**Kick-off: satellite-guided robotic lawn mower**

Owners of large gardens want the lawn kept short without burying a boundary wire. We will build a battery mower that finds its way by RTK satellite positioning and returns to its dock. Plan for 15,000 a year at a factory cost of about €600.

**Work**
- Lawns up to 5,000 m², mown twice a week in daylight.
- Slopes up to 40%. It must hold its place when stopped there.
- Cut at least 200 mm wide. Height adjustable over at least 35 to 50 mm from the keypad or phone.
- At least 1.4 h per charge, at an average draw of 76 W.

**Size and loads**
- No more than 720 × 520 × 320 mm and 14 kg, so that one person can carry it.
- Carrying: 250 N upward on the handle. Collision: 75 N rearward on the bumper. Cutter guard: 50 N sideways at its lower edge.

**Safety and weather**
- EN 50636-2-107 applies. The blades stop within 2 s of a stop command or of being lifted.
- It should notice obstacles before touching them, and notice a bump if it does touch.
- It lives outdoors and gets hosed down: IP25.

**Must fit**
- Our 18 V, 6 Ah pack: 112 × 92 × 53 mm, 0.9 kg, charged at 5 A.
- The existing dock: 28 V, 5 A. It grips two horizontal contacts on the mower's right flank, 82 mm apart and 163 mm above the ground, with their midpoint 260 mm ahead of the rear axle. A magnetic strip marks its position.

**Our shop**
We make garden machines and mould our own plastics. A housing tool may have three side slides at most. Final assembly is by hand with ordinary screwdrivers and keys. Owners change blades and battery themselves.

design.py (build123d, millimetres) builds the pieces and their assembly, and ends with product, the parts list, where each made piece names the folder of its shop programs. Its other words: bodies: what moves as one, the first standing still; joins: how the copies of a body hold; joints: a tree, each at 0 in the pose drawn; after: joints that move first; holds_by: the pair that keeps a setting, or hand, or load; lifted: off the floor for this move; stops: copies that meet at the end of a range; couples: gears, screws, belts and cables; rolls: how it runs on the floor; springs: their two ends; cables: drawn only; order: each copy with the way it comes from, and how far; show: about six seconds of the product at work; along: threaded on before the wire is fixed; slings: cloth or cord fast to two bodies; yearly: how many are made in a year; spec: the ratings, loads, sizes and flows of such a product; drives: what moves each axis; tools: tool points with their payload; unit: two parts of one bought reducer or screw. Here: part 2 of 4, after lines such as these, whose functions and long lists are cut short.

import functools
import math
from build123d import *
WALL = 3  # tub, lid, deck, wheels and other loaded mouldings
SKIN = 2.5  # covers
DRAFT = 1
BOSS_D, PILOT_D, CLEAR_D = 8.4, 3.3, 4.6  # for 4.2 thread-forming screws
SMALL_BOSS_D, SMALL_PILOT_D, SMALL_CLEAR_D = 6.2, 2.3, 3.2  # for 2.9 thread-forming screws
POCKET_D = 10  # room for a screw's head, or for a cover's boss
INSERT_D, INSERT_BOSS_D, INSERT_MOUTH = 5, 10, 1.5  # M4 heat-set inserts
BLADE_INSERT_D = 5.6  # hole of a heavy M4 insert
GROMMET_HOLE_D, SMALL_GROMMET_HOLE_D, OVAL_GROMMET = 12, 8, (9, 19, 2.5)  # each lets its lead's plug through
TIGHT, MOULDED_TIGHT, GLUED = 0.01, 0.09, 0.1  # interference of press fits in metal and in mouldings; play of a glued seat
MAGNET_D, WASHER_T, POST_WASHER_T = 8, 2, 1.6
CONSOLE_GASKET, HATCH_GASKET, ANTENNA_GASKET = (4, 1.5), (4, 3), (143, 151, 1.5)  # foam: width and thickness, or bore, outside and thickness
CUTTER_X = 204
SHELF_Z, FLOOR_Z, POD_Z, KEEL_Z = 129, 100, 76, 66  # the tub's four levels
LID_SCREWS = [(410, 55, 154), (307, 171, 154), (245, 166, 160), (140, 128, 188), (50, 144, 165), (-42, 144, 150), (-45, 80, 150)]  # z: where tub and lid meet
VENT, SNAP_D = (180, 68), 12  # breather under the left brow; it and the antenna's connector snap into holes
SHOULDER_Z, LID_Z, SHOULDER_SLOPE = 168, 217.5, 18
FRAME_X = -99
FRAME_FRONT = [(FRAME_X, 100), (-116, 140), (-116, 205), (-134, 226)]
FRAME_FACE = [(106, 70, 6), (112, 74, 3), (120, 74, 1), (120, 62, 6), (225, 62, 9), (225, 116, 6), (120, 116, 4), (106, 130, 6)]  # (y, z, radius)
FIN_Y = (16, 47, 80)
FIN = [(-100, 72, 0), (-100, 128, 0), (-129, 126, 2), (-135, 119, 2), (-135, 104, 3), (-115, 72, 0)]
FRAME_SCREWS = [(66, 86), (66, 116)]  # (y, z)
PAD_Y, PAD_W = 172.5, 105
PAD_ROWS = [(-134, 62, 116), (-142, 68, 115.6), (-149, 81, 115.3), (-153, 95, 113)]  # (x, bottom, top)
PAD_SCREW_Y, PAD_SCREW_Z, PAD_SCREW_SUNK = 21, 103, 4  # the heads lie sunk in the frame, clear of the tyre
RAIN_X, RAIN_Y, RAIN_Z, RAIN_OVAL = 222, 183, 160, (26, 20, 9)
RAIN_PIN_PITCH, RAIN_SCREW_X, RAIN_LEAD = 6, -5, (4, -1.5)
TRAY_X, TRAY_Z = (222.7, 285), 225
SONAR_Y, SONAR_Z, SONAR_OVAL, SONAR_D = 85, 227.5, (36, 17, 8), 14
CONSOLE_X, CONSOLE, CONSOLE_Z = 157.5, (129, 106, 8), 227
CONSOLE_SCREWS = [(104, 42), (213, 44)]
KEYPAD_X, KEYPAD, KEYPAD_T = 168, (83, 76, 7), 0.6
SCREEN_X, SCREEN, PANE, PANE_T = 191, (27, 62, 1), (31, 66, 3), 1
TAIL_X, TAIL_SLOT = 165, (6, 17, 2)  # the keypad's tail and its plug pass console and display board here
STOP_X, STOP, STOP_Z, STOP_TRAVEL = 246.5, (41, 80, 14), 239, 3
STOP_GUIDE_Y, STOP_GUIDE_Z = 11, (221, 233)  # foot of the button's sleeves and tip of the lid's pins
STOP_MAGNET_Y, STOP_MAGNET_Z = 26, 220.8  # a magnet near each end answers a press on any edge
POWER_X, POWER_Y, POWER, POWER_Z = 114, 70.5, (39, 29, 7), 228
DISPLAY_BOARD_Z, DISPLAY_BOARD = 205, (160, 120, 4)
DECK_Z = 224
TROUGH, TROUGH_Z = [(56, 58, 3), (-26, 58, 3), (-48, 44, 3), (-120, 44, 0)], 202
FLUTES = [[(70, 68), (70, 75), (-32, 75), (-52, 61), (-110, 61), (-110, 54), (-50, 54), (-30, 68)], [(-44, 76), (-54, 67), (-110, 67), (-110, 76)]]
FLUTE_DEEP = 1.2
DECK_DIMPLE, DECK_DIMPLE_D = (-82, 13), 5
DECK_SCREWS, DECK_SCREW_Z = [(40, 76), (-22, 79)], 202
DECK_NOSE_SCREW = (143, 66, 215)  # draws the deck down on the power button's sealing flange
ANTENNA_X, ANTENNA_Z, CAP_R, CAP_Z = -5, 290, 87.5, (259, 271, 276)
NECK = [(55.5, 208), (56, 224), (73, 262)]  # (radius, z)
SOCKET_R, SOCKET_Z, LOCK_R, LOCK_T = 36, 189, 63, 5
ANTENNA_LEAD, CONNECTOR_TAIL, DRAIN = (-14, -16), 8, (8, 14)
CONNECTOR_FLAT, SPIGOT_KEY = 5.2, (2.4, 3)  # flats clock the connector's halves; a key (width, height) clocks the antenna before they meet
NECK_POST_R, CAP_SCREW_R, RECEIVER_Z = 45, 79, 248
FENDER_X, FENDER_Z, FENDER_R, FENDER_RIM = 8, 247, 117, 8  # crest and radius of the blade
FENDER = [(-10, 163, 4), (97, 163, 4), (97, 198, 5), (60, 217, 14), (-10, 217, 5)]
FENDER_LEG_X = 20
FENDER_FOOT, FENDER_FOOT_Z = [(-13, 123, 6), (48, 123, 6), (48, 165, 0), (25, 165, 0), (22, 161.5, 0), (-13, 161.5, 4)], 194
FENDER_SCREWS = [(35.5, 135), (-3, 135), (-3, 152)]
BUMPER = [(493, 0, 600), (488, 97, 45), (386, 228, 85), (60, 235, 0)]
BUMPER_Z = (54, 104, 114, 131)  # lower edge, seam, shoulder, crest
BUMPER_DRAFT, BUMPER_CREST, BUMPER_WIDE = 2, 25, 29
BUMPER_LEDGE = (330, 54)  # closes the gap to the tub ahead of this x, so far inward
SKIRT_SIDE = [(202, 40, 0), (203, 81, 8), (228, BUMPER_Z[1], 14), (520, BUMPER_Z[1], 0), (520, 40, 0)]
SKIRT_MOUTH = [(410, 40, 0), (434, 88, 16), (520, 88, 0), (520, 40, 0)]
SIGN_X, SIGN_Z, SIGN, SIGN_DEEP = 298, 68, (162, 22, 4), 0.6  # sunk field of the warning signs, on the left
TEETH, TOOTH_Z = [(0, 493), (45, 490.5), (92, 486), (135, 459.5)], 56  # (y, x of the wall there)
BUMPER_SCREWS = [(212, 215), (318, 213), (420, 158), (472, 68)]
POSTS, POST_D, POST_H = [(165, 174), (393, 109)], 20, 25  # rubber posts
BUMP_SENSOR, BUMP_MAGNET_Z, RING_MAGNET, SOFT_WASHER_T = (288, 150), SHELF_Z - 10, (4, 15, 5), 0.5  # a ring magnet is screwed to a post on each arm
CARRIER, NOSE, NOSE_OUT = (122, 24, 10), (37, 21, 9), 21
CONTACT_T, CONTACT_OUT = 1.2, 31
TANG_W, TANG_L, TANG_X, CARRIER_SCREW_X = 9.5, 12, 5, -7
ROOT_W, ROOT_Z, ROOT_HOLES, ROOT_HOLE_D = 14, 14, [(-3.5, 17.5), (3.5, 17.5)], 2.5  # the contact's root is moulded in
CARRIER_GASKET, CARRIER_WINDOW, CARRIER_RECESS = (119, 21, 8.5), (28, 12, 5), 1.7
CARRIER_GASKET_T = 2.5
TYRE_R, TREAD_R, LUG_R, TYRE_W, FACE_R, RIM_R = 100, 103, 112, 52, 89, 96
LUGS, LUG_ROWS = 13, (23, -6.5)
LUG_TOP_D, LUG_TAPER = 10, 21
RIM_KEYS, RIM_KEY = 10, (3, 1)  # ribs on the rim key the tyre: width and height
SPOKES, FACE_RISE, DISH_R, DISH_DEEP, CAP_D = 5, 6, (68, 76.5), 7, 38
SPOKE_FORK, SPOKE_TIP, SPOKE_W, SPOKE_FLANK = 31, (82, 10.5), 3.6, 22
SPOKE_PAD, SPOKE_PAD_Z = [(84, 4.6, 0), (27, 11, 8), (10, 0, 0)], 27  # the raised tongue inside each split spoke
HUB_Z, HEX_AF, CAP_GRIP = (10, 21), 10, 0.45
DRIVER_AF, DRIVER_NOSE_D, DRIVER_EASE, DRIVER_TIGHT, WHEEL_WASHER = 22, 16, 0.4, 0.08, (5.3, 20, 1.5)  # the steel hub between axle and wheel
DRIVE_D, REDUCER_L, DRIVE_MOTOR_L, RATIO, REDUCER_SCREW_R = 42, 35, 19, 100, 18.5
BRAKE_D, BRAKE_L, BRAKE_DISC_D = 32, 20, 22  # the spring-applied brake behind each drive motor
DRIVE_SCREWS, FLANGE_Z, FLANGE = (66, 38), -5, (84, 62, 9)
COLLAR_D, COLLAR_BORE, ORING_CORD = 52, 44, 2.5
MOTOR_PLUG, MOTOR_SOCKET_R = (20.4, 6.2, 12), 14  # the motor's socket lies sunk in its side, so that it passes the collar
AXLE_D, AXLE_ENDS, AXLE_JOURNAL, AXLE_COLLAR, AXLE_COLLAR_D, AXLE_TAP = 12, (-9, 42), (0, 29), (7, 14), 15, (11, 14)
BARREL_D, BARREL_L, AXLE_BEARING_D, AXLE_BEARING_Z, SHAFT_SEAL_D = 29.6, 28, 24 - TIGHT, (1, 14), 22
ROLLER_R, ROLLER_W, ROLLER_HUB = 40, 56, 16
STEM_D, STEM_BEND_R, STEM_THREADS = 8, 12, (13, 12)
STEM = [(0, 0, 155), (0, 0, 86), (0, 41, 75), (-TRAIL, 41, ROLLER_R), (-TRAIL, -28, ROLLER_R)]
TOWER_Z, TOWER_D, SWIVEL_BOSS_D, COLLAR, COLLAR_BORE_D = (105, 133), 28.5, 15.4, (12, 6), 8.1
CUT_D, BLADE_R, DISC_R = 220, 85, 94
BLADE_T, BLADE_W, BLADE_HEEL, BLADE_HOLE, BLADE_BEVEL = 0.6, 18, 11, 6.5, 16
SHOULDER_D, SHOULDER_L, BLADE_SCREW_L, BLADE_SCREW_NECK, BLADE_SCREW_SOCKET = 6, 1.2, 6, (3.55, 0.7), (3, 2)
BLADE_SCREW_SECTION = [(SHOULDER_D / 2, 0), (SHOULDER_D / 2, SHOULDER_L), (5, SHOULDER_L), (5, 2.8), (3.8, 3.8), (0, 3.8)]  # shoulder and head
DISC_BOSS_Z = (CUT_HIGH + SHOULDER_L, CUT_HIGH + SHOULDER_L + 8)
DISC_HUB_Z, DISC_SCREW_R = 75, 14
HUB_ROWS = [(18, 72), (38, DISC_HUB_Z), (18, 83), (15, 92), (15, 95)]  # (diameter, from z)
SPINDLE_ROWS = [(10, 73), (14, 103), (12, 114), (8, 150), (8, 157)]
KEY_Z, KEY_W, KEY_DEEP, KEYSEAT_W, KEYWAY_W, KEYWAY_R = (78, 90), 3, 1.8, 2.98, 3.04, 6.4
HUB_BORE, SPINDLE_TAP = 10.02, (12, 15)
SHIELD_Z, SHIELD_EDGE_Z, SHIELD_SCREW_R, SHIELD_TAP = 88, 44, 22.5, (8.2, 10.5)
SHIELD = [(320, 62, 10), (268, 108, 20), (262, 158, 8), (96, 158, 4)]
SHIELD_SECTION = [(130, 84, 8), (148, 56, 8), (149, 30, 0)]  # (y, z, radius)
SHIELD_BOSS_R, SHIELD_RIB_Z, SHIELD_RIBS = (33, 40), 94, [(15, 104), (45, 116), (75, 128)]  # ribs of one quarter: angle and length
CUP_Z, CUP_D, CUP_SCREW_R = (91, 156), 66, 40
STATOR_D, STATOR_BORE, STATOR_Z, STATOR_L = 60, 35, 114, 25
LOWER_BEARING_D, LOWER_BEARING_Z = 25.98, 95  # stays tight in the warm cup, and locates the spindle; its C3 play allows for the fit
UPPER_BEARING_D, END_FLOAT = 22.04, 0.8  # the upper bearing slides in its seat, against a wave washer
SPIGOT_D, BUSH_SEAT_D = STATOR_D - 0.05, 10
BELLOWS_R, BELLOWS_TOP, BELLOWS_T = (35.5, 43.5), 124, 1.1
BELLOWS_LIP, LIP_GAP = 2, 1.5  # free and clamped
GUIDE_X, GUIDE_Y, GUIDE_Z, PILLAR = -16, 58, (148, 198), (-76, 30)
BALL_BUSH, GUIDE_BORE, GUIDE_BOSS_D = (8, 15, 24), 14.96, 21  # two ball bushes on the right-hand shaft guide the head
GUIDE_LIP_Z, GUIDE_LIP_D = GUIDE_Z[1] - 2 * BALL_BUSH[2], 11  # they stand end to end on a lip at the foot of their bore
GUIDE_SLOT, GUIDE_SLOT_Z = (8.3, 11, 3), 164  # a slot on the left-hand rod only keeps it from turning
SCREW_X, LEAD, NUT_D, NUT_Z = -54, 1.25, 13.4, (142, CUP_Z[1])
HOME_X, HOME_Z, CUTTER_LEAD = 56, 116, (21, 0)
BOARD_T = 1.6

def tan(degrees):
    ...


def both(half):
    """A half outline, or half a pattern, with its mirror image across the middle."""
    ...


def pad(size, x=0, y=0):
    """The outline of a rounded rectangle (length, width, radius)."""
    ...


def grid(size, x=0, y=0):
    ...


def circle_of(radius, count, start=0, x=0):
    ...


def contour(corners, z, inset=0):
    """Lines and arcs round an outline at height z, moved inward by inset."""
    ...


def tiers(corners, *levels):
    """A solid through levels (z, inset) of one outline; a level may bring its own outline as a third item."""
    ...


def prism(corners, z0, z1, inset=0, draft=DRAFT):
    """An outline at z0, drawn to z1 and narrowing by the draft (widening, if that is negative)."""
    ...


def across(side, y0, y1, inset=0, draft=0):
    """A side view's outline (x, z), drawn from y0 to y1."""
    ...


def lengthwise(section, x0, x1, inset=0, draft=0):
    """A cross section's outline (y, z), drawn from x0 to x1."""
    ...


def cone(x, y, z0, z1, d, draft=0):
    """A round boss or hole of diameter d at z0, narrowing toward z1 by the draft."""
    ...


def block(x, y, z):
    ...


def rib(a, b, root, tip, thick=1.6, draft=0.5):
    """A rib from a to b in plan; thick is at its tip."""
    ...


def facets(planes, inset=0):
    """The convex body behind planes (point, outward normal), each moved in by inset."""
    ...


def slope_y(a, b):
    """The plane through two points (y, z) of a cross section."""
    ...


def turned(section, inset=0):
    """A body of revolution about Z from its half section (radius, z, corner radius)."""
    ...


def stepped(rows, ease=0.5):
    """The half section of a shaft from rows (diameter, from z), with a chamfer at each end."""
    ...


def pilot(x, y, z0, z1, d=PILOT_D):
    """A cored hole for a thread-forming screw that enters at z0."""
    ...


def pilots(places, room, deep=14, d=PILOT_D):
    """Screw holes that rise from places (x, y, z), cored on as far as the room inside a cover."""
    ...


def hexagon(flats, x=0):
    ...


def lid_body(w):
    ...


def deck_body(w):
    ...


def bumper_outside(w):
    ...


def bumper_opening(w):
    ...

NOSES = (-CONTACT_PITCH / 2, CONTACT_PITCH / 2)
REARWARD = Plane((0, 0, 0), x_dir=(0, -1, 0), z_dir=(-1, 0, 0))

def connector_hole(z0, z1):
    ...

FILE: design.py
def make_deck():
    lock = ANTENNA_X - LOCK_R
    with BuildPart() as room:
        add(deck_body(WALL))
        add([cone(x, y, DECK_SCREW_Z, 230, BOSS_D, -DRAFT) for x, y in both(DECK_SCREWS)], mode=Mode.SUBTRACT)
        add([cone(ANTENNA_X, 0, SOCKET_Z - SKIN, TROUGH_Z, 2 * (SOCKET_R + SKIN), -DRAFT), cone(lock, 0, TROUGH_Z - 13, TROUGH_Z, INSERT_BOSS_D, -DRAFT)], mode=Mode.SUBTRACT)
    with BuildPart() as flutes:
        add([prism([(x, s * y) for x, y in flute], 190, 230, 0, -DRAFT) for flute in FLUTES for s in (1, -1)])
        add(deck_body(FLUTE_DEEP), mode=Mode.SUBTRACT)
    with BuildPart() as deck:
        add(deck_body(0))
        add([room.part, lid_body(0), *flutes.solids()], mode=Mode.SUBTRACT)
        add([prism(pad(CONSOLE, CONSOLE_X), 205, 230, -0.4, -DRAFT), prism(pad(POWER, POWER_X, POWER_Y), DECK_Z - WALL, 230, -0.3, 0)], mode=Mode.SUBTRACT)
        add([cone(ANTENNA_X, 0, SOCKET_Z, TROUGH_Z + 1, 2 * SOCKET_R, -DRAFT), cone(lock, 0, TROUGH_Z, TROUGH_Z - 10.5, INSERT_D)], mode=Mode.SUBTRACT)
        add([Pos(ANTENNA_X, 0) * hole for hole in (connector_hole(SOCKET_Z, SOCKET_Z - SKIN), cone(*DRAIN, SOCKET_Z, SOCKET_Z - SKIN, 6))], mode=Mode.SUBTRACT)
        add(Pos(ANTENNA_X, 0) * rib((SOCKET_R - SPIGOT_KEY[1], 0), (SOCKET_R + 1, 0), SOCKET_Z - 1, TROUGH_Z - 0.5, SPIGOT_KEY[0]))
        add([cone(x, y, TROUGH_Z, TROUGH_Z - 1, DECK_DIMPLE_D, 5) for x, y in both([DECK_DIMPLE])], mode=Mode.SUBTRACT)
        add(cone(*DECK_NOSE_SCREW, DECK_Z - WALL, SMALL_BOSS_D, -DRAFT))
        add(cone(*DECK_NOSE_SCREW, DECK_Z - 2, SMALL_PILOT_D), mode=Mode.SUBTRACT)
        add(pilots([(*p, DECK_SCREW_Z) for p in both(DECK_SCREWS)], deck_body(WALL)), mode=Mode.SUBTRACT)
    return deck.part


def make_console():
    under, recess = CONSOLE_Z - WALL, CONSOLE_Z - KEYPAD_T
    with BuildPart() as console:
        add(prism(pad(CONSOLE, CONSOLE_X), LID_Z + 1, CONSOLE_Z))
        fillet(console.edges().group_by(Axis.Z)[-1], 1.5)
        add(prism(pad(CONSOLE, CONSOLE_X), LID_Z + 1, under, SKIN), mode=Mode.SUBTRACT)
        add([cone(x, y, LID_Z, under, SMALL_BOSS_D, -DRAFT) for x, y in both(CONSOLE_SCREWS)])
        add([cone(x, y, LID_Z, under + 0.8, SMALL_PILOT_D) for x, y in both(CONSOLE_SCREWS)], mode=Mode.SUBTRACT)
        add([prism(pad(KEYPAD, KEYPAD_X), recess, CONSOLE_Z, -0.3, 0), prism(pad(PANE, SCREEN_X), recess - PANE_T, recess, -0.2, 0)], mode=Mode.SUBTRACT)
        add([prism(pad(SCREEN, SCREEN_X), under, recess, 0, 0), prism(pad(TAIL_SLOT, TAIL_X), under, recess, 0, 0)], mode=Mode.SUBTRACT)
    return console.part


def frame_of(size, wide, thick):
    """A flat gasket round a rounded rectangle."""
    with BuildPart() as gasket:
        with BuildSketch():
            RectangleRounded(*size)
            RectangleRounded(size[0] - 2 * wide, size[1] - 2 * wide, size[2] - wide, mode=Mode.SUBTRACT)
        extrude(amount=thick)
    return gasket.part


def make_console_gasket():
    return frame_of(CONSOLE, *CONSOLE_GASKET)


def make_window():
    with BuildPart() as window:
        with BuildSketch():
            RectangleRounded(*PANE)
        extrude(amount=PANE_T)
    return window.part


def make_stop_button():
    flange, inside = TRAY_Z - SKIN, STOP_Z - SKIN
    with BuildPart() as button:
        add(tiers(pad(STOP), (flange, 0), (STOP_Z - 5, 0.2), (STOP_Z, 3.5)))
        fillet(button.edges().group_by(Axis.Z)[-1], 3)
        add(prism(pad(STOP), flange - 2, flange, -2, 0))
        add(tiers(pad(STOP), (flange - 2, SKIN), (STOP_Z - 6, SKIN + 0.2), (inside, 5)), mode=Mode.SUBTRACT)
        add([cone(0, s * STOP_GUIDE_Y, STOP_GUIDE_Z[0], inside, 7.4, -0.5) for s in (1, -1)] + [cone(0, s * STOP_MAGNET_Y, STOP_MAGNET_Z, inside, 11.6, -DRAFT) for s in (1, -1)])
        add([cone(0, s * STOP_GUIDE_Y, STOP_GUIDE_Z[0], inside, 4.5, 0.5) for s in (1, -1)], mode=Mode.SUBTRACT)
        for y in (STOP_MAGNET_Y, -STOP_MAGNET_Y):
            add([cone(0, y, STOP_MAGNET_Z, STOP_MAGNET_Z + 3, MAGNET_D + GLUED), cone(0, y, STOP_MAGNET_Z + 3, inside, 7, DRAFT)], mode=Mode.SUBTRACT)
    return button.part


def make_power_button():
    with BuildPart() as button:
        add(prism(pad(POWER), DECK_Z - WALL, POWER_Z))
        fillet(button.edges().group_by(Axis.Z)[-1], 2)
        add(prism(pad(POWER), LID_Z, DECK_Z - WALL + 0.6, -1.8, 0))
        add(prism(pad(POWER), LID_Z, POWER_Z - 2, 1.6), mode=Mode.SUBTRACT)
        add(cone(0, 0, DISPLAY_BOARD_Z + BOARD_T + 13.2, POWER_Z - 2, 5, -3))
    return button.part


def make_sonar_sleeve():
    with BuildPart() as sleeve:
        add([prism(pad(SONAR_OVAL), 0, -15, -0.4, 0), prism(pad(SONAR_OVAL), 0, 1, -1.2, 0)])
        with BuildSketch(Plane.XY.offset(1)):
            Ellipse(SONAR_OVAL[0] / 2 - 2, SONAR_OVAL[1] / 2 - 1.2)
        with BuildSketch(Plane.XY.offset(-6)):
            Ellipse(SONAR_D / 2 - 0.8, SONAR_D / 2 - 1.2)
        loft(mode=Mode.SUBTRACT)
        add(cone(0, 0, -6, -15, SONAR_D - 0.6), mode=Mode.SUBTRACT)  # grips the sensor
    return sleeve.part


def make_rain_cap():
    top = slope_y((-10, 16), (10, 6))
    with BuildPart() as cap:
        add(prism(pad(RAIN_OVAL), 0, 20, 0, 2) & facets([top]))
        add((prism(pad(RAIN_OVAL), 0, 20, 2, 2) & facets([top], SKIN)) - cone(RAIN_SCREW_X, -2, 0, 20, SMALL_BOSS_D, -DRAFT), mode=Mode.SUBTRACT)
        add([cone(RAIN_SCREW_X, -2, 0, 8.5, SMALL_PILOT_D), *(cone(s * RAIN_PIN_PITCH / 2, 5, 0, 20, 2 + GLUED) for s in (1, -1))], mode=Mode.SUBTRACT)
    return cap.part


def carrier_blank():
    """The carrier without the room that its two contacts take."""
    tip = NOSE_OUT - WALL
    with BuildPart() as carrier:
        add(prism(pad(CARRIER), 0, 4))
        add([tiers(pad(NOSE, x), (4, 0), (10, 1.6), (NOSE_OUT - 3, 2.6), (NOSE_OUT, 5)) for x in NOSES])
        add([prism(pad((7, 4.4, 1.5), x - 9.8), NOSE_OUT, CONTACT_OUT, 0, 2) for x in NOSES])  # guides for the dock's arms
        add([prism(pad(CARRIER), 0, CARRIER_RECESS, 1.2), *(tiers(pad(NOSE, x), (0, SKIN - 0.2), (4, SKIN), (10, SKIN + 1.6), (tip, SKIN + 2.8)) for x in NOSES)], mode=Mode.SUBTRACT)
        add([cone(x + CARRIER_SCREW_X, 0, 0, tip, SMALL_BOSS_D, -DRAFT) for x in NOSES])
        add([rib((x + CARRIER_SCREW_X, 0), (x + 15, 0), tip, ROOT_Z - 1.5, 4) for x in NOSES])
        add([pilot(x + CARRIER_SCREW_X, 0, 0, tip - 2, SMALL_PILOT_D) for x in NOSES], mode=Mode.SUBTRACT)
    return carrier.part


def make_contact_carrier():
    with BuildPart() as carrier:
        add(carrier_blank())
        add([place * make_contact() for place in CONTACT_PLACES], mode=Mode.SUBTRACT)
    return carrier.part


def make_carrier_gasket():
    with BuildPart() as gasket:
        with BuildSketch():
            RectangleRounded(*CARRIER_GASKET)
            with Locations([(x, 0) for x in NOSES]):
                RectangleRounded(*CARRIER_WINDOW, mode=Mode.SUBTRACT)
        extrude(amount=CARRIER_GASKET_T)
    return gasket.part


CONTACT_SHANK = [(TANG_W / 2, -TANG_L, 1), (TANG_W / 2, ROOT_Z, 0), (ROOT_W / 2, ROOT_Z, 0.6), (ROOT_W / 2, NOSE_OUT, 0)]
CONTACT = [*CONTACT_SHANK, (12, NOSE_OUT, 0.6), (12, CONTACT_OUT, 2), (-11, CONTACT_OUT, 0.6), (-9.5, NOSE_OUT, 0.6), *((-x, y, r) for x, y, r in reversed(CONTACT_SHANK))]
CONTACT_PLACES = [Pos(x + TANG_X, CONTACT_T / 2, 0) * Rot(90, 0, 0) for x in NOSES]


def make_contact():
    """Its tang is a 9.5 x 1.2 tab to DIN 46244."""
    with BuildPart() as contact:
        with BuildSketch():
            add(Face(Wire(contour(CONTACT, 0))))
            with Locations(*ROOT_HOLES):
                Circle(ROOT_HOLE_D / 2, mode=Mode.SUBTRACT)
        extrude(amount=CONTACT_T)
    return contact.part


def make_left_fender():
    def blade(w):
        return Solid.make_cylinder(FENDER_R - w, 150, Plane((FENDER_X, 100, FENDER_Z - FENDER_R), x_dir=(0, 0, -1), z_dir=(0, 1, 0)))

    leg_y = FENDER[0][1]
    with BuildPart() as fender:
        add(prism(FENDER, 160, 250, -0.8) & blade(0))
        fillet(fender.faces().filter_by(GeomType.CYLINDER).sort_by(SortBy.AREA)[-1].edges(), 2)
        leg = across([(FENDER_LEG_X + 2, 150), (72, 150), (84, 250), (FENDER_LEG_X, 250)], leg_y - 10, leg_y + 6)
        add([prism(FENDER, 159, 250, WALL - 0.8) & blade(WALL), blade(FENDER_RIM) - leg], mode=Mode.SUBTRACT)
        add(prism(FENDER_FOOT, 160, FENDER_FOOT_Z))
        add([lengthwise([(leg_y + 1.5, FENDER_FOOT_Z - 1), (leg_y + 1.5, z), (leg_y - 36, FENDER_FOOT_Z - 1)], 0, 60) & rib((x, 120), (x, 170), 190, 245) for x, z in ((27, 240), (44, 236))])
        add([prism(FENDER_FOOT, 159, FENDER_FOOT_Z - WALL, SKIN), Pos(0, 0, 0.2) * lid_body(0), block((-50, 150), (100, 250), (100, SHOULDER_Z))], mode=Mode.SUBTRACT)
        add([cone(x, y, FENDER_FOOT_Z, FENDER_FOOT_Z - WALL, CLEAR_D) for x, y in FENDER_SCREWS], mode=Mode.SUBTRACT)
    return fender.part


def make_right_fender():
    with BuildPart() as fender:
        add(make_left_fender())
        mirror(about=Plane.XZ, mode=Mode.REPLACE)
    return fender.part


# ---- Bumpers
def make_bumper():
    seam = BUMPER_Z[1]
    with BuildPart() as room:
        add(bumper_outside(WALL))
        add(bumper_opening(SKIN) & block((0, 500), (-250, 250), (seam, 140)), mode=Mode.SUBTRACT)
        add([cone(x, y, seam, 135, BOSS_D, -DRAFT) for x, y in both(BUMPER_SCREWS)], mode=Mode.SUBTRACT)
    with BuildPart() as bumper:
        add(bumper_outside(0))
        add([bumper_opening(0), room.part, across(SKIRT_SIDE, -250, 250)], mode=Mode.SUBTRACT)
        ledge = prism(both(BUMPER), seam, seam + SKIN, BUMPER_WIDE - 1) - prism(both(BUMPER), seam, seam + SKIN, BUMPER_LEDGE[1], -DRAFT)
        add(ledge & block((BUMPER_LEDGE[0], 500), (-250, 250), (0, 140)))
        add(pilots([(*p, seam) for p in both(BUMPER_SCREWS)], bumper_outside(WALL)), mode=Mode.SUBTRACT)
    return bumper.part


def skirt_blank():
    """The skirt without the field that its slide forms."""
    low, seam = BUMPER_Z[:2]
    under = seam - WALL
    outline, side = both(BUMPER), [(x + 0.3 * (x < 500), z, r) for x, z, r in SKIRT_SIDE]
    with BuildPart() as skirt:
        add(prism(outline, low, seam + 5, 0, BUMPER_DRAFT) - prism(outline, low, seam + 5, WALL, BUMPER_DRAFT))
        add(across(side, -250, 250), mode=Mode.INTERSECT)
        add(across(SKIRT_MOUTH, -250, 250), mode=Mode.SUBTRACT)
        with BuildPart() as deck:  # top plate and inner wall
            add(prism(outline, seam, SKIRT_MOUTH[1][1], 3.2, 0))
            add([prism(outline, seam, 80, BUMPER_WIDE, -DRAFT), prism(outline, under, 80, 1, 0) - prism(outline, under, 80, BUMPER_WIDE - SKIN - 0.6, DRAFT)], mode=Mode.SUBTRACT)
            add(prism(both([(154, 220.5), (234, 220.5), (234, 250), (0, 250)]), seam, 80, 0, -DRAFT), mode=Mode.SUBTRACT)
        for y, x in [*TEETH, *((-y, x) for y, x in TEETH[1:])]:
            tooth = [(x - 38, under + 1), (x + 4, under + 1), (x + 4.5, 78), (x - 6, 61), (x - 6.2, TOOTH_Z), (x - 36, TOOTH_Z)]
            for root, inset in ((1.4, -1.2), (1.6, WALL / 2)):  # its edge stands proud of the wall; behind the wall it is drafted to the root
                section = [(y + s * half, z) for s in (1, -1) for half, z in ((1.1, TOOTH_Z - 1), (1.4, SKIRT_MOUTH[1][1]), (root, seam))[::s]]
                add(across(tooth, y - 3, y + 3) & lengthwise(section, x - 60, x + 20) & prism(outline, low, seam, inset, BUMPER_DRAFT) - prism(outline, seam, low, BUMPER_WIDE - 1.5, -DRAFT))
        for s in (1, -1):
            (ax, ay), (bx, by), (mx, my) = *POSTS, BUMP_SENSOR
            arms = [[(ax - 10, 208), (ax - 11, ay - 12, 10), (ax + 13, ay - 12, 10), (ax + 22, 208)], [(bx + 64, by - 6), (bx + 18, by + 54), (bx - 19, by + 2, 12), (bx - 2, by - 19, 12)], [(mx - 16, 206), (mx - 9, my - 10, 7), (mx + 9, my - 10, 7), (mx + 16, 206)]]
            add([prism([(p[0], s * p[1], *p[2:]) for p in arm], seam, under) for arm in arms])
            add([rib((x, s * (y + 8)), (x, s * end), under, under - 5) for x, y, end in ((ax - 8, ay, 205.4), (ax + 9, ay, 205), (mx - 6, my, 202.6), (mx + 6, my, 202.4))])
            add([rib(*((bx + 0.79 * u - 0.61 * v, s * (by + 0.61 * u + 0.79 * v)) for u in (-4, 40)), under, under - 8) for v in (-11.5, 11.5)])
            add(cone(mx, s * my, BUMP_MAGNET_Z, seam, 8, -DRAFT))
            add([cone(mx, s * my, BUMP_MAGNET_Z, BUMP_MAGNET_Z - 8.5, SMALL_PILOT_D), cone(mx, s * my, BUMP_MAGNET_Z - 10.5, under, 4, -DRAFT)], mode=Mode.SUBTRACT)
        add([cone(x, y, seam, under, CLEAR_D) for x, y in both(BUMPER_SCREWS)] + [cone(x, y, seam, under, 6.6) for x, y in both(POSTS)], mode=Mode.SUBTRACT)
    return skirt.part


def sign_field():
    return across(pad(SIGN, SIGN_X, SIGN_Z), 200, 300, 0, -DRAFT) - prism(both(BUMPER), BUMPER_Z[0], BUMPER_Z[1], SIGN_DEEP, BUMPER_DRAFT)


def make_skirt():
    with BuildPart() as skirt:
        add(skirt_blank())
        add(sign_field(), mode=Mode.SUBTRACT)
    return skirt.part


def frame_body(w):
    face = [*FRAME_FACE, *((-y, z, r) for y, z, r in reversed(FRAME_FACE))]
    rim = PAD_ROWS[0][0]
    plan = [*FRAME_FRONT, (-160, 240)] if w else [*FRAME_FRONT, (rim, 118), (FRAME_FRONT[1][0], FRAME_FRONT[0][1])]
    with BuildPart() as frame:
        add(lengthwise(face, rim - 1, FRAME_X + 1, w, DRAFT))
        add(prism(both(plan), 40, 140, w, 0), mode=Mode.INTERSECT)
    return frame.part

def make_rear_frame():
    pads, face = [s * PAD_Y + t * PAD_SCREW_Y for s in (1, -1) for t in (1, -1)], -FRAME_FRONT[1][0]
    seat = face + PAD_SCREW_SUNK
    with BuildPart() as frame:
        add(frame_body(0))
        add(frame_body(WALL), mode=Mode.SUBTRACT)
        add([across(FIN, y - 3, y + 3) & REARWARD * rib((-y, 60), (-y, 140), 99, 136, 2.2) for y in (*FIN_Y, *(-y for y in FIN_Y))])
        add(REARWARD * rib((-100, 101), (100, 101), 100, 112, 2))
        add([REARWARD * cone(s * y, z, -FRAME_X, WALL - FRAME_X, CLEAR_D) for y, z in FRAME_SCREWS for s in (1, -1)], mode=Mode.SUBTRACT)
        add([REARWARD * cone(y, PAD_SCREW_Z, seat + WALL, face + 1, POCKET_D + 2 * SKIN - 0.6, -DRAFT) for y in pads])
        add([REARWARD * hole for y in pads for hole in (cone(y, PAD_SCREW_Z, face, seat, POCKET_D, DRAFT), cone(y, PAD_SCREW_Z, seat, seat + WALL, CLEAR_D))], mode=Mode.SUBTRACT)
    return frame.part


def make_rear_pad():
    """Z points rearward from its rim, Y is the height."""
    def shell(w):
        rim, back = PAD_ROWS[0][0], PAD_ROWS[-1][0]
        rows = [(rim - x - w * (x - rim) / (back - rim), w + 0.4 * k, pad((PAD_W, high - low, 8), 0, (low + high) / 2)) for k, (x, low, high) in enumerate(PAD_ROWS)]
        return tiers(None, *rows)

    tip = PAD_ROWS[0][0] - FRAME_FRONT[1][0] + PAD_SCREW_SUNK + WALL
    with BuildPart() as bumper:
        add(shell(0))
        add(shell(WALL), mode=Mode.SUBTRACT)
        add([cone(s * PAD_SCREW_Y, PAD_SCREW_Z, tip, 17, BOSS_D, -0.5) for s in (1, -1)])
        add([pilot(s * PAD_SCREW_Y, PAD_SCREW_Z, tip, 16) for s in (1, -1)], mode=Mode.SUBTRACT)
    return bumper.part


# ---- Antenna, on its own axis
def make_antenna_cap():
    low, edge, shoulder = CAP_Z
    brim, bosses = NECK[2][1] + SKIN, circle_of(CAP_SCREW_R, 6, 30)

    def dome(w):
        with BuildPart() as body:
            with BuildSketch(Plane.XZ):
                with BuildLine():
                    start, end = (4, ANTENNA_Z - w), (CAP_R - 5 - 0.4 * w, shoulder - w)
                    TangentArc(start, end, tangent=(1, 0))
                    Polyline(end, (CAP_R - 0.6 - w, edge + 2 - 0.8 * w), (CAP_R - w, low), (0, low), (0, ANTENNA_Z - w), start)
                make_face()
            revolve(axis=Axis.Z)
        return body.part

    with BuildPart() as room:
        add(dome(SKIN))
        add(cone(0, 0, brim + 1, ANTENNA_Z, 148.4, -0.5) - cone(0, 0, brim + 1, ANTENNA_Z, 144.8, 0.5), mode=Mode.SUBTRACT)  # presses the gasket
        add([cone(x, y, brim, ANTENNA_Z, SMALL_BOSS_D, -0.5) for x, y in bosses], mode=Mode.SUBTRACT)
    with BuildPart() as cap:
        add(dome(0))
        fillet([e for e in cap.edges().filter_by(GeomType.CIRCLE) if abs(e.center().Z - edge - 2) < 0.01], 4)
        add([room.part, *(cone(x, y, brim, brim + 9, SMALL_PILOT_D) for x, y in bosses)], mode=Mode.SUBTRACT)
        add([cone(x, y, shoulder + 3.2, ANTENNA_Z, 4) for x, y in circle_of(70, 24, 165)[:3]], mode=Mode.SUBTRACT)  # status lights shine through these dimples
    return cap.part


def make_antenna_neck():
    (r0, z0), (r1, z1), (r2, z2) = NECK
    brim, posts = CAP_R - SKIN - 0.8, circle_of(NECK_POST_R, 3)
    with BuildPart() as neck:
        with BuildSketch(Plane.XZ):
            Polygon((0, z0), (r0, z0), (r1, z1), (r2, z2), (brim, z2), (brim, z2 + SKIN), (r2 - 1.6, z2 + SKIN), (r1 - SKIN, z1 + 0.5), (r0 - SKIN, z0 + SKIN), (0, z0 + SKIN), align=None)
        revolve(axis=Axis.Z)
        add([cone(x, y, RECEIVER_Z, z0 + SKIN, SMALL_BOSS_D, -0.5) for x, y in posts])
        add([pilot(x, y, z, z + way * 18, SMALL_PILOT_D) for x, y in posts for z, way in ((z0, 1), (RECEIVER_Z, -1))], mode=Mode.SUBTRACT)
        add([cone(x, y, z2, z2 + SKIN, SMALL_CLEAR_D) for x, y in circle_of(CAP_SCREW_R, 6, 30)] + [connector_hole(z0, z0 + SKIN)], mode=Mode.SUBTRACT)
    return neck.part


def make_antenna_base():
    r, top = NECK[0]
    spigot, under = SOCKET_R - 0.2, top - WALL
    with BuildPart() as base:
        with BuildSketch(Plane.XZ):
            Polygon((r, top), (r + 0.1, TROUGH_Z), (r - SKIN, TROUGH_Z), (r - SKIN - 0.1, under), (spigot + 0.26, under), (spigot, SOCKET_Z + 1.5), (spigot - 0.8, SOCKET_Z + 0.5), (spigot - SKIN, SOCKET_Z + 0.5), (spigot - SKIN - 0.26, under), (0, under), (0, top), align=None)
        revolve(axis=Axis.Z)
        add(prism([(-r + 1.5, 6), (-LOCK_R - 6, 6, 5.5), (-LOCK_R - 6, -6, 5.5), (-r + 1.5, -6)], TROUGH_Z, TROUGH_Z + LOCK_T))
        add([cone(-LOCK_R, 0, TROUGH_Z, top, 4.5), cone(*ANTENNA_LEAD, under, top, SNAP_D + 7), *(cone(x, y, under, top, SMALL_CLEAR_D) for x, y in circle_of(NECK_POST_R, 3))], mode=Mode.SUBTRACT)
        half = SPIGOT_KEY[0] / 2 + 0.2
        add(lengthwise([(s * y, z) for s in (1, -1) for y, z in ((half + 2, SOCKET_Z), (half + 0.15, SOCKET_Z + 3), (half, TROUGH_Z))[::s]], spigot - 2 * SKIN, spigot + 2), mode=Mode.SUBTRACT)  # keyway, with its lead-in
    return base.part


def make_antenna_gasket():
    return ring_of(*ANTENNA_GASKET)


def ring_of(bore, outside, high):
    with BuildPart() as ring:
        with BuildSketch():
            Circle(outside / 2)
            Circle(bore / 2, mode=Mode.SUBTRACT)
        extrude(amount=high)
    return ring.part


# ---- Wheel, Z pointing outward
def wheel_face(w):
    """The domed outer face, as a half section's arc."""
    radius = (FACE_R ** 2 + FACE_RISE ** 2) / (2 * FACE_RISE)
    return lambda r: TYRE_W / 2 + FACE_RISE - w - radius + math.sqrt(radius ** 2 - r * r)


def wheel_pockets(w):
    """The hollows between the split spokes and inside them; w widens and deepens them."""
    top, floor, lean, grow = wheel_face(0), wheel_face(DISH_DEEP + w), tan(SPOKE_FLANK), w / math.cos(math.radians(SPOKE_FLANK))
    fork, tip = Vector(SPOKE_FORK, 0), Vector(SPOKE_TIP[0], -SPOKE_TIP[1]).rotate(Axis.Z, 180 / SPOKES)
    far, knee = fork + (tip - fork) * 1.7, fork.rotate(Axis.Z, 180 / SPOKES)
    levels = [(z, SPOKE_W / 2 - grow + (30 - z) * lean) for z in (17 - w / 3, 33)]
    with BuildPart() as dish:
        with BuildSketch(Plane.XZ):
            hub, (inner, outer) = CAP_D / 2 + 0.1 - 0.8 * w, (r + 0.4 * w for r in DISH_R)
            Polygon((hub, floor(hub)), (inner, floor(inner)), (outer + 0.9, top(outer) + 0.6 - w), (outer + 0.9, 32.8), (hub - 0.4, 32.8), align=None)
        revolve(axis=Axis.Z)
    between = tiers(both([(far.X, far.Y, 0), (SPOKE_FORK, 0, 8)]), *levels)
    tongue = tiers(both(SPOKE_PAD), (15, grow - (SPOKE_PAD_Z - 15) * lean), (SPOKE_PAD_Z - w, grow - w * lean))
    inside = tiers(both([(*SPOKE_TIP, 0), (knee.X, knee.Y, 12), (0, 0, 0)]), *levels) - tongue
    with BuildPart() as pockets:
        add([Rot(0, 0, 360 * (k + half) / SPOKES) * pocket for k in range(SPOKES) for half, pocket in ((0, between), (0.5, inside))])
        add(dish.part, mode=Mode.INTERSECT)
    return pockets.solids()


def rim_keys():
    edge, (wide, high) = TYRE_W / 2 - WALL, RIM_KEY
    return [Rot(0, 0, 360 * k / RIM_KEYS) * prism(pad((high + 2, wide + 1, 0), RIM_R + high / 2 - 1), -edge, edge - 2 * WALL, 0, 0.5) for k in range(RIM_KEYS)]


@functools.cache
def make_wheel():
    top, back = wheel_face(0), wheel_face(WALL)
    edge, hub, seat, inner = TYRE_W / 2 - WALL, CAP_D / 2, HUB_Z[1] + WALL, FACE_R - WALL - 1
    socket = DRIVER_AF / math.sqrt(3) + SKIN
    with BuildPart() as room:
        with BuildSketch(Plane.XZ):
            Polygon((inner, back(inner)), (54, back(54)), (hub, back(hub)), (hub - 0.2, HUB_Z[1]), (socket + 0.2, HUB_Z[1]), (socket, HUB_Z[0]), (0, HUB_Z[0]), (0, -edge), (RIM_R - WALL, -edge), (RIM_R - WALL - 0.8, edge - WALL), (FACE_R - WALL, edge - WALL), align=None)
        revolve(axis=Axis.Z)
        web = across([(8, HUB_Z[0] + 1), (20, HUB_Z[0] + 1), (54, 4), (60, -12), (RIM_R, -18), (RIM_R, 33), (8, 33)], -3, 3) & rib((0, 0), (RIM_R, 0), 34, -19, 1.5)
        add(wheel_pockets(WALL), mode=Mode.SUBTRACT)
        with PolarLocations(0, 2 * SPOKES):
            add(web, mode=Mode.SUBTRACT)
    with BuildPart() as wheel:
        with BuildSketch(Plane.XZ):
            with BuildLine():
                ThreePointArc((hub + 0.15, top(hub)), (50, top(50)), (FACE_R, top(FACE_R)))
                Polyline((FACE_R, top(FACE_R)), (FACE_R, edge), (RIM_R - 0.8, edge), (RIM_R, -edge), (0, -edge), (0, seat), (hub - WALL, seat), (hub - WALL, top(hub) - 2), (hub + 0.15, top(hub) - 2), (hub + 0.15, top(hub)))
            make_face()
        revolve(axis=Axis.Z)
        add([*wheel_pockets(0), *room.solids()], mode=Mode.SUBTRACT)
        add([prism(hexagon(DRIVER_AF - DRIVER_TIGHT), HUB_Z[0], HUB_Z[1], 0, 0), cone(0, 0, HUB_Z[1], seat, DRIVER_NOSE_D - DRIVER_TIGHT)], mode=Mode.SUBTRACT)
        add(rim_keys())
    return wheel.part


def make_wheel_hub():
    """Pressed into the wheel. The axle's screw clamps it against the axle's shoulder, steel on steel."""
    with BuildPart() as hub:
        with BuildSketch(Plane.XY.offset(HUB_Z[0])):
            RegularPolygon(DRIVER_AF / 2, 6, major_radius=False)
        extrude(amount=HUB_Z[1] - HUB_Z[0] - DRIVER_EASE)
        add(prism(hexagon(DRIVER_AF), HUB_Z[1] - DRIVER_EASE, HUB_Z[1], 0.2, 45))  # the lead-in ends in a flat, for the punch
        add(cone(0, 0, HUB_Z[1], HUB_Z[1] + WALL, DRIVER_NOSE_D))
        add(hub_bore(HUB_Z[0], HUB_Z[1] + WALL), mode=Mode.SUBTRACT)
    return hub.part


def hub_bore(z0, z1):
    return prism(hexagon(HEX_AF + 0.06), z0, z1, 0, 0)


def lug_angles(row):
    """Rows 0 and 1 stand in line; rows 2 and 3, their mirror images across the wheel's middle, half a pitch on."""
    return [90 + 360 * (k + 0.5 * (row > 1)) / LUGS for k in range(LUGS)]


@functools.cache
def make_tyre():
    half, edge = TYRE_W / 2, TYRE_W / 2 - WALL
    rows = [*LUG_ROWS, *(-z for z in LUG_ROWS)]
    with BuildPart() as tyre:
        with BuildSketch(Plane.XZ):
            with BuildLine():
                ThreePointArc((TYRE_R, half), (TREAD_R, 0), (TYRE_R, -half))
                Polyline((TYRE_R, -half), (RIM_R - WALL, -half), (RIM_R - WALL, -edge), (RIM_R, -edge), (RIM_R - 0.8, edge), (FACE_R, edge), (FACE_R, half), (TYRE_R, half))
            make_face()
        revolve(axis=Axis.Z)
        add([Rot(0, 0, a) * Pos(0, 0, z) * Rot(0, 90, 0) * cone(0, 0, LUG_R - 0.2 * (k % 2 == 0), RIM_R + 1.5, LUG_TOP_D, -LUG_TAPER) for k, z in enumerate(rows) for a in lug_angles(k)])
        add(cone(0, 0, -half, half, 4 * LUG_R), mode=Mode.INTERSECT)
        add(rim_keys(), mode=Mode.SUBTRACT)
    return tyre.part


def make_wheel_cap():
    """A rubber plug over the wheel's screw, held by ribs."""
    top, plug = wheel_face(0), CAP_D / 2 - WALL + 0.04
    seat = top(CAP_D / 2) - 2
    with BuildPart() as cap:
        with BuildSketch(Plane.XZ):
            with BuildLine():
                TangentArc((3, top(0) + 1), (CAP_D / 2 - 0.8, seat + 2.2), tangent=(1, 0))
                Polyline((CAP_D / 2 - 0.8, seat + 2.2), (CAP_D / 2, seat + 1.4), (CAP_D / 2, seat), (plug, seat), (plug, seat - 2.9), (plug - 0.6, seat - 5.2), (plug - 2.4, seat - 5.2), (plug - 2.5, seat + 0.2), (3, top(0) - 1), (0, top(0) - 1), (0, top(0) + 1), (3, top(0) + 1))
            make_face()
        revolve(axis=Axis.Z)
        with PolarLocations(0, 12):
            add(across([(plug - 1, seat), (plug + CAP_GRIP, seat), (plug + CAP_GRIP, seat - 2.8), (plug - 1, seat - 5)], -1, 1))
    return cap.part


# ---- Drive unit, Z pointing outward from the reducer's face
def axle_housing_casting(stock=0.5):
    with BuildPart() as housing:
        add(prism(pad(FLANGE), FLANGE_Z, FLANGE_Z + 4, 0, 2))
        add([cone(0, 0, FLANGE_Z + 4, WALL, COLLAR_D + 8, 3), cone(0, 0, WALL, BARREL_L, BARREL_D + 0.8, 1.2)])
        with PolarLocations(0, 4):
            add(across([(13, WALL), (28, WALL), (13, 20)], -3, 3) & rib((0, 0), (30, 0), WALL, 21, 2, 2))
        add([cone(0, 0, FLANGE_Z, -stock, COLLAR_D + 0.4 - 2 * stock, 3 * bool(stock)), cone(0, 0, -stock, AXLE_BEARING_Z[1] + 6 - stock, AXLE_BEARING_D - 2 * stock, 1.5 * bool(stock)), cone(0, 0, 10, BARREL_L, SHAFT_SEAL_D - 2 * stock, 1.5 * bool(stock))], mode=Mode.SUBTRACT)
        add([cone(x, y, FLANGE_Z + 4, FLANGE_Z, 5.3, -3) for x, y in grid(DRIVE_SCREWS)], mode=Mode.SUBTRACT)
    return housing.part


def make_axle_housing():
    """Bored for two 6901 bearings and a 12 x 22 x 7 seal."""
    with BuildPart() as housing:
        add(axle_housing_casting(0))
        add([Solid.make_cone(AXLE_BEARING_D / 2 + 0.4, AXLE_BEARING_D / 2, 0.4), *(cone(x, y, 0, WALL, 3.4) for x, y in circle_of(REDUCER_SCREW_R, 4, 45))], mode=Mode.SUBTRACT)
    return housing.part


AXLE_ROWS = [(AXLE_D, AXLE_ENDS[0]), (AXLE_COLLAR_D, AXLE_COLLAR[0]), (AXLE_D, AXLE_COLLAR[1]), (AXLE_D, AXLE_ENDS[1])]


def shaft_of(rows, ease=0.5):
    with BuildPart() as shaft:
        with BuildSketch(Plane.XZ):
            Polygon(*stepped(rows, ease), align=None)
        revolve(axis=Axis.Z)
    return shaft.part


def tapped(z, way, d, core, depths):
    """A blind thread and the drilled hole beyond it."""
    thread, drilled = depths
    return [cone(0, 0, z, z + way * thread, d), cone(0, 0, z, z + way * drilled, core)]


def make_axle():
    with BuildPart() as axle:
        add(shaft_of(AXLE_ROWS, 0.8))
        for end, shoulder in zip(AXLE_ENDS, AXLE_JOURNAL):
            with BuildSketch(Plane.XY.offset(shoulder)):
                Circle(AXLE_D)
                RegularPolygon(HEX_AF / 2, 6, major_radius=False, mode=Mode.SUBTRACT)
            extrude(amount=end - shoulder, mode=Mode.SUBTRACT)
        add(tapped(AXLE_ENDS[1], -1, 5, 4.2, AXLE_TAP), mode=Mode.SUBTRACT)
    return axle.part


def make_reducer_case():
    with BuildPart() as case:
        add(turned([(9.6, 1), (AXLE_BEARING_D / 2 - 0.02, 1), (AXLE_BEARING_D / 2 - 0.02, 0), (DRIVE_D / 2, 0), (DRIVE_D / 2, -REDUCER_L), (15, -REDUCER_L), (15, -2), (9.6, -2)]))
        add([cone(x, y, 0, -8, 3) for x, y in circle_of(REDUCER_SCREW_R, 4, 45)], mode=Mode.SUBTRACT)
    return case.part


def make_reducer_carrier():
    with BuildPart() as carrier:
        add([cone(0, 0, -2.1, 1 - REDUCER_L, 29.9), cone(0, 0, -0.2, -2.1, 19.1)])
        add([prism(hexagon(HEX_AF + 0.06), 0, AXLE_ENDS[0] - 0.5, 0, 0), cone(0, 0, -REDUCER_L, 9 - REDUCER_L, 7.2)], mode=Mode.SUBTRACT)
    return carrier.part


def make_drive_motor():
    front, back = -REDUCER_L, -REDUCER_L - DRIVE_MOTOR_L
    with BuildPart() as motor:
        add(turned([(2.04, front), (DRIVE_D / 2, front), (DRIVE_D / 2, back, 1.5), (2.04, back), (2.04, back + 3), (12.3, back + 3), (12.3, front - 3), (2.04, front - 3)]))
        add(MOTOR_SOCKET * make_motor_plug(0.05), mode=Mode.SUBTRACT)
    return motor.part


MOTOR_SOCKET = Pos(0, MOTOR_SOCKET_R, -REDUCER_L - DRIVE_MOTOR_L / 2) * Rot(-90, 0, 0)


def make_motor_plug(play=0):
    """Its latch also keys it; with play, the room that it takes in the motor's socket."""
    length, wide, high = MOTOR_PLUG
    side = wide / 2 + play
    with BuildPart() as plug:
        add(block((-length / 2 - play, length / 2 + play), (-side, side), (0, high)))
        add(lengthwise([(side - 1, 1), (side, 1), (side + 0.5, 3.4), (side + 0.5, 4 + play), (side - 1, 4 + play)], -1.5 - play, 1.5 + play))
    return plug.part


def make_drive_brake():
    """Its springs clamp the disc on the rotor's shaft until its coil has current."""
    front, disc = -REDUCER_L - DRIVE_MOTOR_L, BRAKE_DISC_D / 2 + 0.3
    back = front - BRAKE_L
    return turned([(2.04, front), (BRAKE_D / 2, front), (BRAKE_D / 2, back, 1), (0, back), (0, front - 6), (disc, front - 6), (disc, front - 3), (2.04, front - 3)])


def make_drive_rotor():
    """It carries the brake's disc at its rear end."""
    front, back = -REDUCER_L, -REDUCER_L - DRIVE_MOTOR_L
    return shaft_of([(BRAKE_DISC_D, back - 5.9), (4, back - 3.1), (24, back + 3.1), (4, front - 3.1), (7, front + 0.1), (7, front + 8.5)], 0.3)


# ---- Castor, on its swivel axis
def stem_path():
    with BuildLine() as path:
        FilletPolyline(*STEM, radius=STEM_BEND_R)
    return path.wire()


def make_castor_stem():
    """M8 at both ends."""
    with BuildPart() as stem:
        with BuildSketch(Plane.XY.offset(STEM[0][2])):
            Circle(STEM_D / 2)
        sweep(path=stem_path())
    return stem.part


def make_stem_collar():
    with BuildPart() as collar:
        add(ring_of(COLLAR_BORE_D, *COLLAR))
        chamfer(collar.edges().filter_by(GeomType.CIRCLE), 0.3)
    return collar.part


def make_roller_half():
    """Two of these, turned a quarter to each other, key together at the hub."""
    side, r = ROLLER_W / 2, ROLLER_R
    with BuildPart() as half:
        with BuildSketch(Plane.XZ):
            with BuildLine():
                TangentArc((r, 0), (r - 8, side - 3), tangent=(-0.03, 1))
                TangentArc((r - WALL, 0), (r - 10.3, side - 5), tangent=(-0.03, 1))
                Line((r, 0), (r - WALL, 0))
                Polyline((r - 8, side - 3), (r - 13, side), (12.2, side), (12, ROLLER_HUB), (BUSH_SEAT_D / 2, ROLLER_HUB), (BUSH_SEAT_D / 2, ROLLER_HUB - 7), (4.6, ROLLER_HUB - 7), (4.8, 0), (7.6, 0), (7.8, ROLLER_HUB - WALL), (12 + WALL, ROLLER_HUB - WALL), (12.2 + WALL, side - WALL), (r - 13.8, side - WALL), (r - 10.3, side - 5))
            make_face()
        revolve(axis=Axis.Z)
        add([block((-1.4, 1.4), (s * 5.2, s * 7.3), (-2.6, 0)) for s in (1, -1)])
        add([block((s * 4, s * 9), (-1.5, 1.5), (0, 2.8)) for s in (1, -1)], mode=Mode.SUBTRACT)
    return half.part


# ---- Cutter head, on the spindle's axis
def make_blade():
    """Both long edges are ground; it cuts either way round."""
    tip, half = CUT_D / 2 - BLADE_R, BLADE_W / 2
    with BuildPart() as blade:
        with BuildSketch():
            add(Face(Wire(contour(BLADE, 0))))
            Circle(BLADE_HOLE / 2, mode=Mode.SUBTRACT)
        extrude(amount=BLADE_T)
        run = BLADE_T / tan(BLADE_BEVEL)
        add([lengthwise([(s * half, 0), (s * half, BLADE_T), (s * (half - run), BLADE_T)], -BLADE_HEEL, tip) for s in (1, -1)], mode=Mode.SUBTRACT)
    return blade.part


BLADE = both([(CUT_D / 2 - BLADE_R, BLADE_W / 2, 0.4), (-2, BLADE_W / 2, 0.5), (-BLADE_HEEL, 5, 0.5)])


def make_blade_screw():
    """Its shoulder seats at z = 0; M4 below."""
    (neck, run_out), (flats, deep) = BLADE_SCREW_NECK, BLADE_SCREW_SOCKET
    with BuildPart() as screw:
        with BuildSketch(Plane.XZ):
            Polygon((0, -BLADE_SCREW_L), (1.6, -BLADE_SCREW_L), (2, 0.4 - BLADE_SCREW_L), (2, -run_out), (neck / 2, -run_out), (neck / 2, 0), *BLADE_SCREW_SECTION, align=None)
        revolve(axis=Axis.Z)
        with BuildSketch(Plane.XY.offset(BLADE_SCREW_SECTION[-1][1])):
            RegularPolygon(flats / 2, 6, major_radius=False)
        extrude(amount=-deep, mode=Mode.SUBTRACT)
    return screw.part


def make_blade_insert():
    """Its mouth clears the run-out of the blade screw's thread."""
    r = (BLADE_INSERT_D + MOULDED_TIGHT) / 2
    return turned([(2.1, 0), (r, 0), (r, -8), (2, -8), (2, -INSERT_MOUTH), (2.1, -INSERT_MOUTH)])


def make_blade_disc():
    low, high = DISC_BOSS_Z
    web = (low + high - WALL) / 2
    with BuildPart() as disc:
        with BuildSketch(Plane.XZ):
            bore, top = HUB_ROWS[0][0] / 2 + 0.15, DISC_HUB_Z
            Polygon((bore, top), (28.4, top), (56.4, web + WALL), (DISC_R - 3, web + WALL), (DISC_R - 2.4, high - 0.8), (DISC_R - 0.2, high - 0.8), (DISC_R, web), (56, web), (28, top - WALL), (bore, top - WALL), align=None)
        revolve(axis=Axis.Z)
        pivots = circle_of(BLADE_R, 6)
        add([cone(x, y, web + 1, z, BLADE_INSERT_D + 2 * WALL, 2) for x, y in pivots for z in (low, high)])
        add([cone(x, y, low, high, BLADE_INSERT_D) for x, y in pivots] + [cone(x, y, top - WALL, top, 4.5) for x, y in circle_of(DISC_SCREW_R, 3)], mode=Mode.SUBTRACT)
    return disc.part


def make_disc_hub():
    with BuildPart() as hub:
        add(shaft_of(HUB_ROWS))
        add([cone(0, 0, 60, 100, HUB_BORE), block((0, KEYWAY_R), (-KEYWAY_W / 2, KEYWAY_W / 2), (60, 100))], mode=Mode.SUBTRACT)  # DIN 6885 keyway, D10
        add([cone(x, y, HUB_ROWS[1][1], HUB_ROWS[2][1], 4) for x, y in circle_of(DISC_SCREW_R, 3)], mode=Mode.SUBTRACT)
    return hub.part


def make_spindle():
    with BuildPart() as spindle:
        add(shaft_of(SPINDLE_ROWS))
        with BuildSketch(Plane.YZ.offset(SPINDLE_ROWS[0][0] / 2 - KEY_DEEP)):  # DIN 6885 keyseat, P9
            with Locations((0, sum(KEY_Z) / 2)):
                SlotOverall(KEY_Z[1] - KEY_Z[0], KEYSEAT_W, rotation=90)
        extrude(amount=3, mode=Mode.SUBTRACT)
        add(tapped(SPINDLE_ROWS[0][1], 1, 5, 4.2, SPINDLE_TAP), mode=Mode.SUBTRACT)
    return spindle.part


def make_key():
    with BuildPart() as key:
        with BuildSketch():
            SlotOverall(KEY_Z[1] - KEY_Z[0], KEY_W)
        extrude(amount=KEY_W)
    return key.part


def motor_cup_casting(stock=0.4):
    low, high = CUP_Z
    r, seat, bore, lean = CUP_D / 2, LOWER_BEARING_D / 2, STATOR_D / 2, bool(stock)
    floor, boss = LOWER_BEARING_Z, LOWER_BEARING_Z + 8
    with BuildPart() as cup:
        with BuildSketch(Plane.XZ):
            Polygon((10, low), (r - 4.5, low), (r - 4.4, low + LIP_GAP), (r - 0.6, low + LIP_GAP), (r + 0.4, high), (bore - stock, high), (bore - stock - 0.7 * lean, STATOR_Z + stock), (bore - 1.3, STATOR_Z + stock), (bore - 1.9, floor), (seat + 3.4, floor), (seat + 3, boss), (seat - stock, boss), (seat - stock - 0.4 * lean, floor + stock), (10.3, floor + stock), align=None)
        revolve(axis=Axis.Z)
        with PolarLocations(0, 4, 45):
            add(prism([(r - 1, -6), (CUP_SCREW_R + 5.5, -5.5, 5), (CUP_SCREW_R + 5.5, 5.5, 5), (r - 1, 6)], high, high - 6, 0, 3))
        with PolarLocations(0, 3):
            add(prism([(seat + 2, -3.8), (bore - 0.5, -3.8), (bore - 0.5, 3.8), (seat + 2, 3.8)], floor, boss + 2, 0, 3))
    return cup.part


def make_motor_cup():
    """Bored for the stator and a 6000 bearing."""
    low, high = CUP_Z
    with BuildPart() as cup:
        add(motor_cup_casting(0))
        add(Solid.make_cone(STATOR_D / 2, STATOR_D / 2 + 0.5, 0.5, Plane.XY.offset(high - 0.5)), mode=Mode.SUBTRACT)
        add([cone(x, y, high, high - 6, 4) for x, y in circle_of(CUP_SCREW_R, 4, 45)], mode=Mode.SUBTRACT)
        add([Pos(x, y) * hole for x, y in circle_of(SHIELD_SCREW_R, 3) for hole in tapped(low, 1, 4, 3.3, SHIELD_TAP)], mode=Mode.SUBTRACT)
    return cup.part


def make_stator():
    with BuildPart() as stator:
        add(ring_of(STATOR_BORE, STATOR_D - 0.05, STATOR_L))
        chamfer(stator.edges().filter_by(GeomType.CIRCLE).group_by(SortBy.RADIUS)[-1], 0.3)
        with PolarLocations(STATOR_BORE / 2, 12):
            Box(3, 2, 3 * STATOR_L, mode=Mode.SUBTRACT)
    return stator.part


def make_end_winding():
    with BuildPart() as windings:
        add(ring_of(STATOR_BORE + 4, STATOR_D - 5, 6))
        with Locations((0, 0, 6)):
            with PolarLocations(STATOR_D / 2 - 6, 12):
                Box(14, 1, 6, mode=Mode.SUBTRACT)
    return windings.part


def make_cutter_rotor():
    with BuildPart() as rotor:
        add(ring_of(SPINDLE_ROWS[2][0] - 0.02, STATOR_BORE - 1.2, STATOR_L))
        chamfer(rotor.edges().filter_by(GeomType.CIRCLE), 0.4)
    return rotor.part


def motor_cover_moulding(stock=0.2):
    low, top, seat = CUP_Z[1], CUP_Z[1] + WALL, SPINDLE_ROWS[3][1]
    reach, bearing, shoulder = math.hypot(*SHAFT), math.degrees(math.atan2(GUIDE_Y, GUIDE_X)), SPINDLE_ROWS[4][1] + END_FLOAT
    with BuildPart() as cover:
        add(prism(both([(HOME_X + 7, 9, 7), (35, 35, 8), (GUIDE_X + 10, GUIDE_Y + 13, 9), (GUIDE_X - 13, GUIDE_Y + 13, 9), (-37, 35, 8), (SCREW_X - 12, 11, 9)]), low, top, 0, 0))
        add([cone(0, 0, low - 4, low, SPIGOT_D + 2 * stock, -0.5 * bool(stock)) - cone(0, 0, low, low - 4, STATOR_D - 5, -DRAFT), cone(0, 0, low, seat, 28, DRAFT), cone(0, 0, top, top + WALL, 28, 2)])
        add([*(cone(*SHAFT, low, z, GUIDE_BOSS_D, 0.5) for z in GUIDE_Z), prism(pad(GUIDE_SLOT, *RODS[0]), top, GUIDE_SLOT_Z, -SKIN)])
        add([cone(SCREW_X, 0, top, top + 7, 14, DRAFT), cone(HOME_X, 0, top, top + 2.5, 13, 2)])
        for side, end, crest in ((-1, reach - 8, GUIDE_Z[1] - 4), (1, reach - 6, GUIDE_SLOT_Z - 0.5)):
            add(Rot(0, 0, side * bearing) * (across([(6, top), (end, top), (end, crest), (end - 6, crest), (6, top + 7)], -3, 3) & rib((0, 0), (70, 0), top, GUIDE_Z[1], 1.8)))
        add(rib((SCREW_X + 5, 0), (-8, 0), top, top + 6, 2))
        add([cone(0, 0, shoulder, seat, UPPER_BEARING_D - 2 * stock, -0.5 * bool(stock)), cone(0, 0, shoulder, shoulder + 1.2, 17)], mode=Mode.SUBTRACT)
        add([cone(*SHAFT, GUIDE_Z[1], GUIDE_LIP_Z, GUIDE_BORE - 2 * stock, 0.5 * bool(stock)), cone(*SHAFT, GUIDE_Z[0], GUIDE_LIP_Z, GUIDE_LIP_D, DRAFT)], mode=Mode.SUBTRACT)
        add([prism(pad(GUIDE_SLOT, *RODS[0]), low, GUIDE_SLOT_Z, 0, -0.5), cone(SCREW_X, 0, low, top + 7, 9.5, 0.5), prism(pad(OVAL_GROMMET, *CUTTER_LEAD), low, top, 0, 0)], mode=Mode.SUBTRACT)
        add([cone(HOME_X, 0, low, top, MAGNET_D + GLUED), *(cone(x, y, low, top, 4.5) for x, y in circle_of(CUP_SCREW_R, 4, 45))], mode=Mode.SUBTRACT)
    return cover.part


def make_motor_cover():
    """Closes the motor and runs on the guide shaft. Its spigot, the seat of its 608 bearing and its ball bushes' bore are machined."""
    with BuildPart() as cover:
        add(motor_cover_moulding(0))
    return cover.part


def make_shield():
    plan, top, roof = [(x - CUTTER_X, y, r) for x, y, r in both(SHIELD)], SHIELD_Z + WALL, SHIELD_SECTION[0][1]
    section, (crest, foot) = [*SHIELD_SECTION, *((-y, z, r) for y, z, r in reversed(SHIELD_SECTION))], SHIELD_BOSS_R
    with BuildPart() as shield:
        add(lengthwise(section, -120, 130))
        add(lengthwise(section, -121, 131, WALL), mode=Mode.SUBTRACT)
        add([block((-120, 130), (s * 146.5, s * 170), (SHIELD_EDGE_Z, SHIELD_EDGE_Z + WALL)) for s in (1, -1)])
        add(prism(plan, SHIELD_EDGE_Z, top), mode=Mode.INTERSECT)
        add(turned([(0, roof), (foot, roof), (crest, top), (0, top)]))
        for angle, length in SHIELD_RIBS:
            side = [(crest, roof - 2), (length, roof - 2), (length, roof + 3), (length - 30, SHIELD_RIB_Z), (foot + 8, SHIELD_RIB_Z), (foot - 2, top - 0.5), (crest, top - 0.5)]
            web = across(side, -3, 3) & rib((0, 0), (length + 1, 0), roof - 2, SHIELD_RIB_Z + 1, 2)
            add([Rot(0, 0, half + s * angle) * web for half in (0, 180) for s in (1, -1)])
        add(turned([(0, roof - WALL), (foot - 1.2, roof - WALL), (crest - 1.2, SHIELD_Z), (0, SHIELD_Z)]), mode=Mode.SUBTRACT)
        add([cone(0, 0, SHIELD_Z, top, 21), *(cone(x, y, SHIELD_Z, top, 4.5) for x, y in circle_of(SHIELD_SCREW_R, 3))], mode=Mode.SUBTRACT)
        add([cone(x - CUTTER_X, y, roof, roof - 12, POCKET_D, 2) for x, y, _ in both(LID_SCREWS[3:4])], mode=Mode.SUBTRACT)  # a driver reaches the lid's screws through these
        add([cone(x - CUTTER_X, s * 153.5, SHIELD_EDGE_Z, SHIELD_EDGE_Z + WALL, 3.5) for x in range(124, 240, 28) for s in (1, -1)], mode=Mode.SUBTRACT)
    return shield.part


def make_bellows():
    """A rolling fold between the motor cup and the tub's floor, in a soft compound of 40 Shore A: it takes about 5 N of the head's 14 N."""
    (inner, outer), t, lip = BELLOWS_R, BELLOWS_T, BELLOWS_LIP
    low, floor, fold = CUP_Z[0], FLOOR_Z + WALL, (BELLOWS_R[1] - BELLOWS_R[0] + BELLOWS_T) / 2 - 0.4
    with BuildPart() as bellows:
        add(turned([(CUP_D / 2 - 4, low), (inner, low, 2), (inner + 0.3, BELLOWS_TOP - t, fold - t), (outer - 0.3, BELLOWS_TOP - t, fold - t), (outer, floor, 2), (outer + 7, floor), (outer + 7, floor + lip), (outer + t, floor + lip, 0.8), (outer + t - 0.3, BELLOWS_TOP, fold), (inner - t + 0.3, BELLOWS_TOP, fold), (inner - t, low + lip, 0.8), (CUP_D / 2 - 4, low + lip)]))
    return bellows.part


# ---- Height drive, on the spindle's axis
SHAFT, RODS = (GUIDE_X, -GUIDE_Y), [(GUIDE_X, GUIDE_Y), *both([PILLAR])]
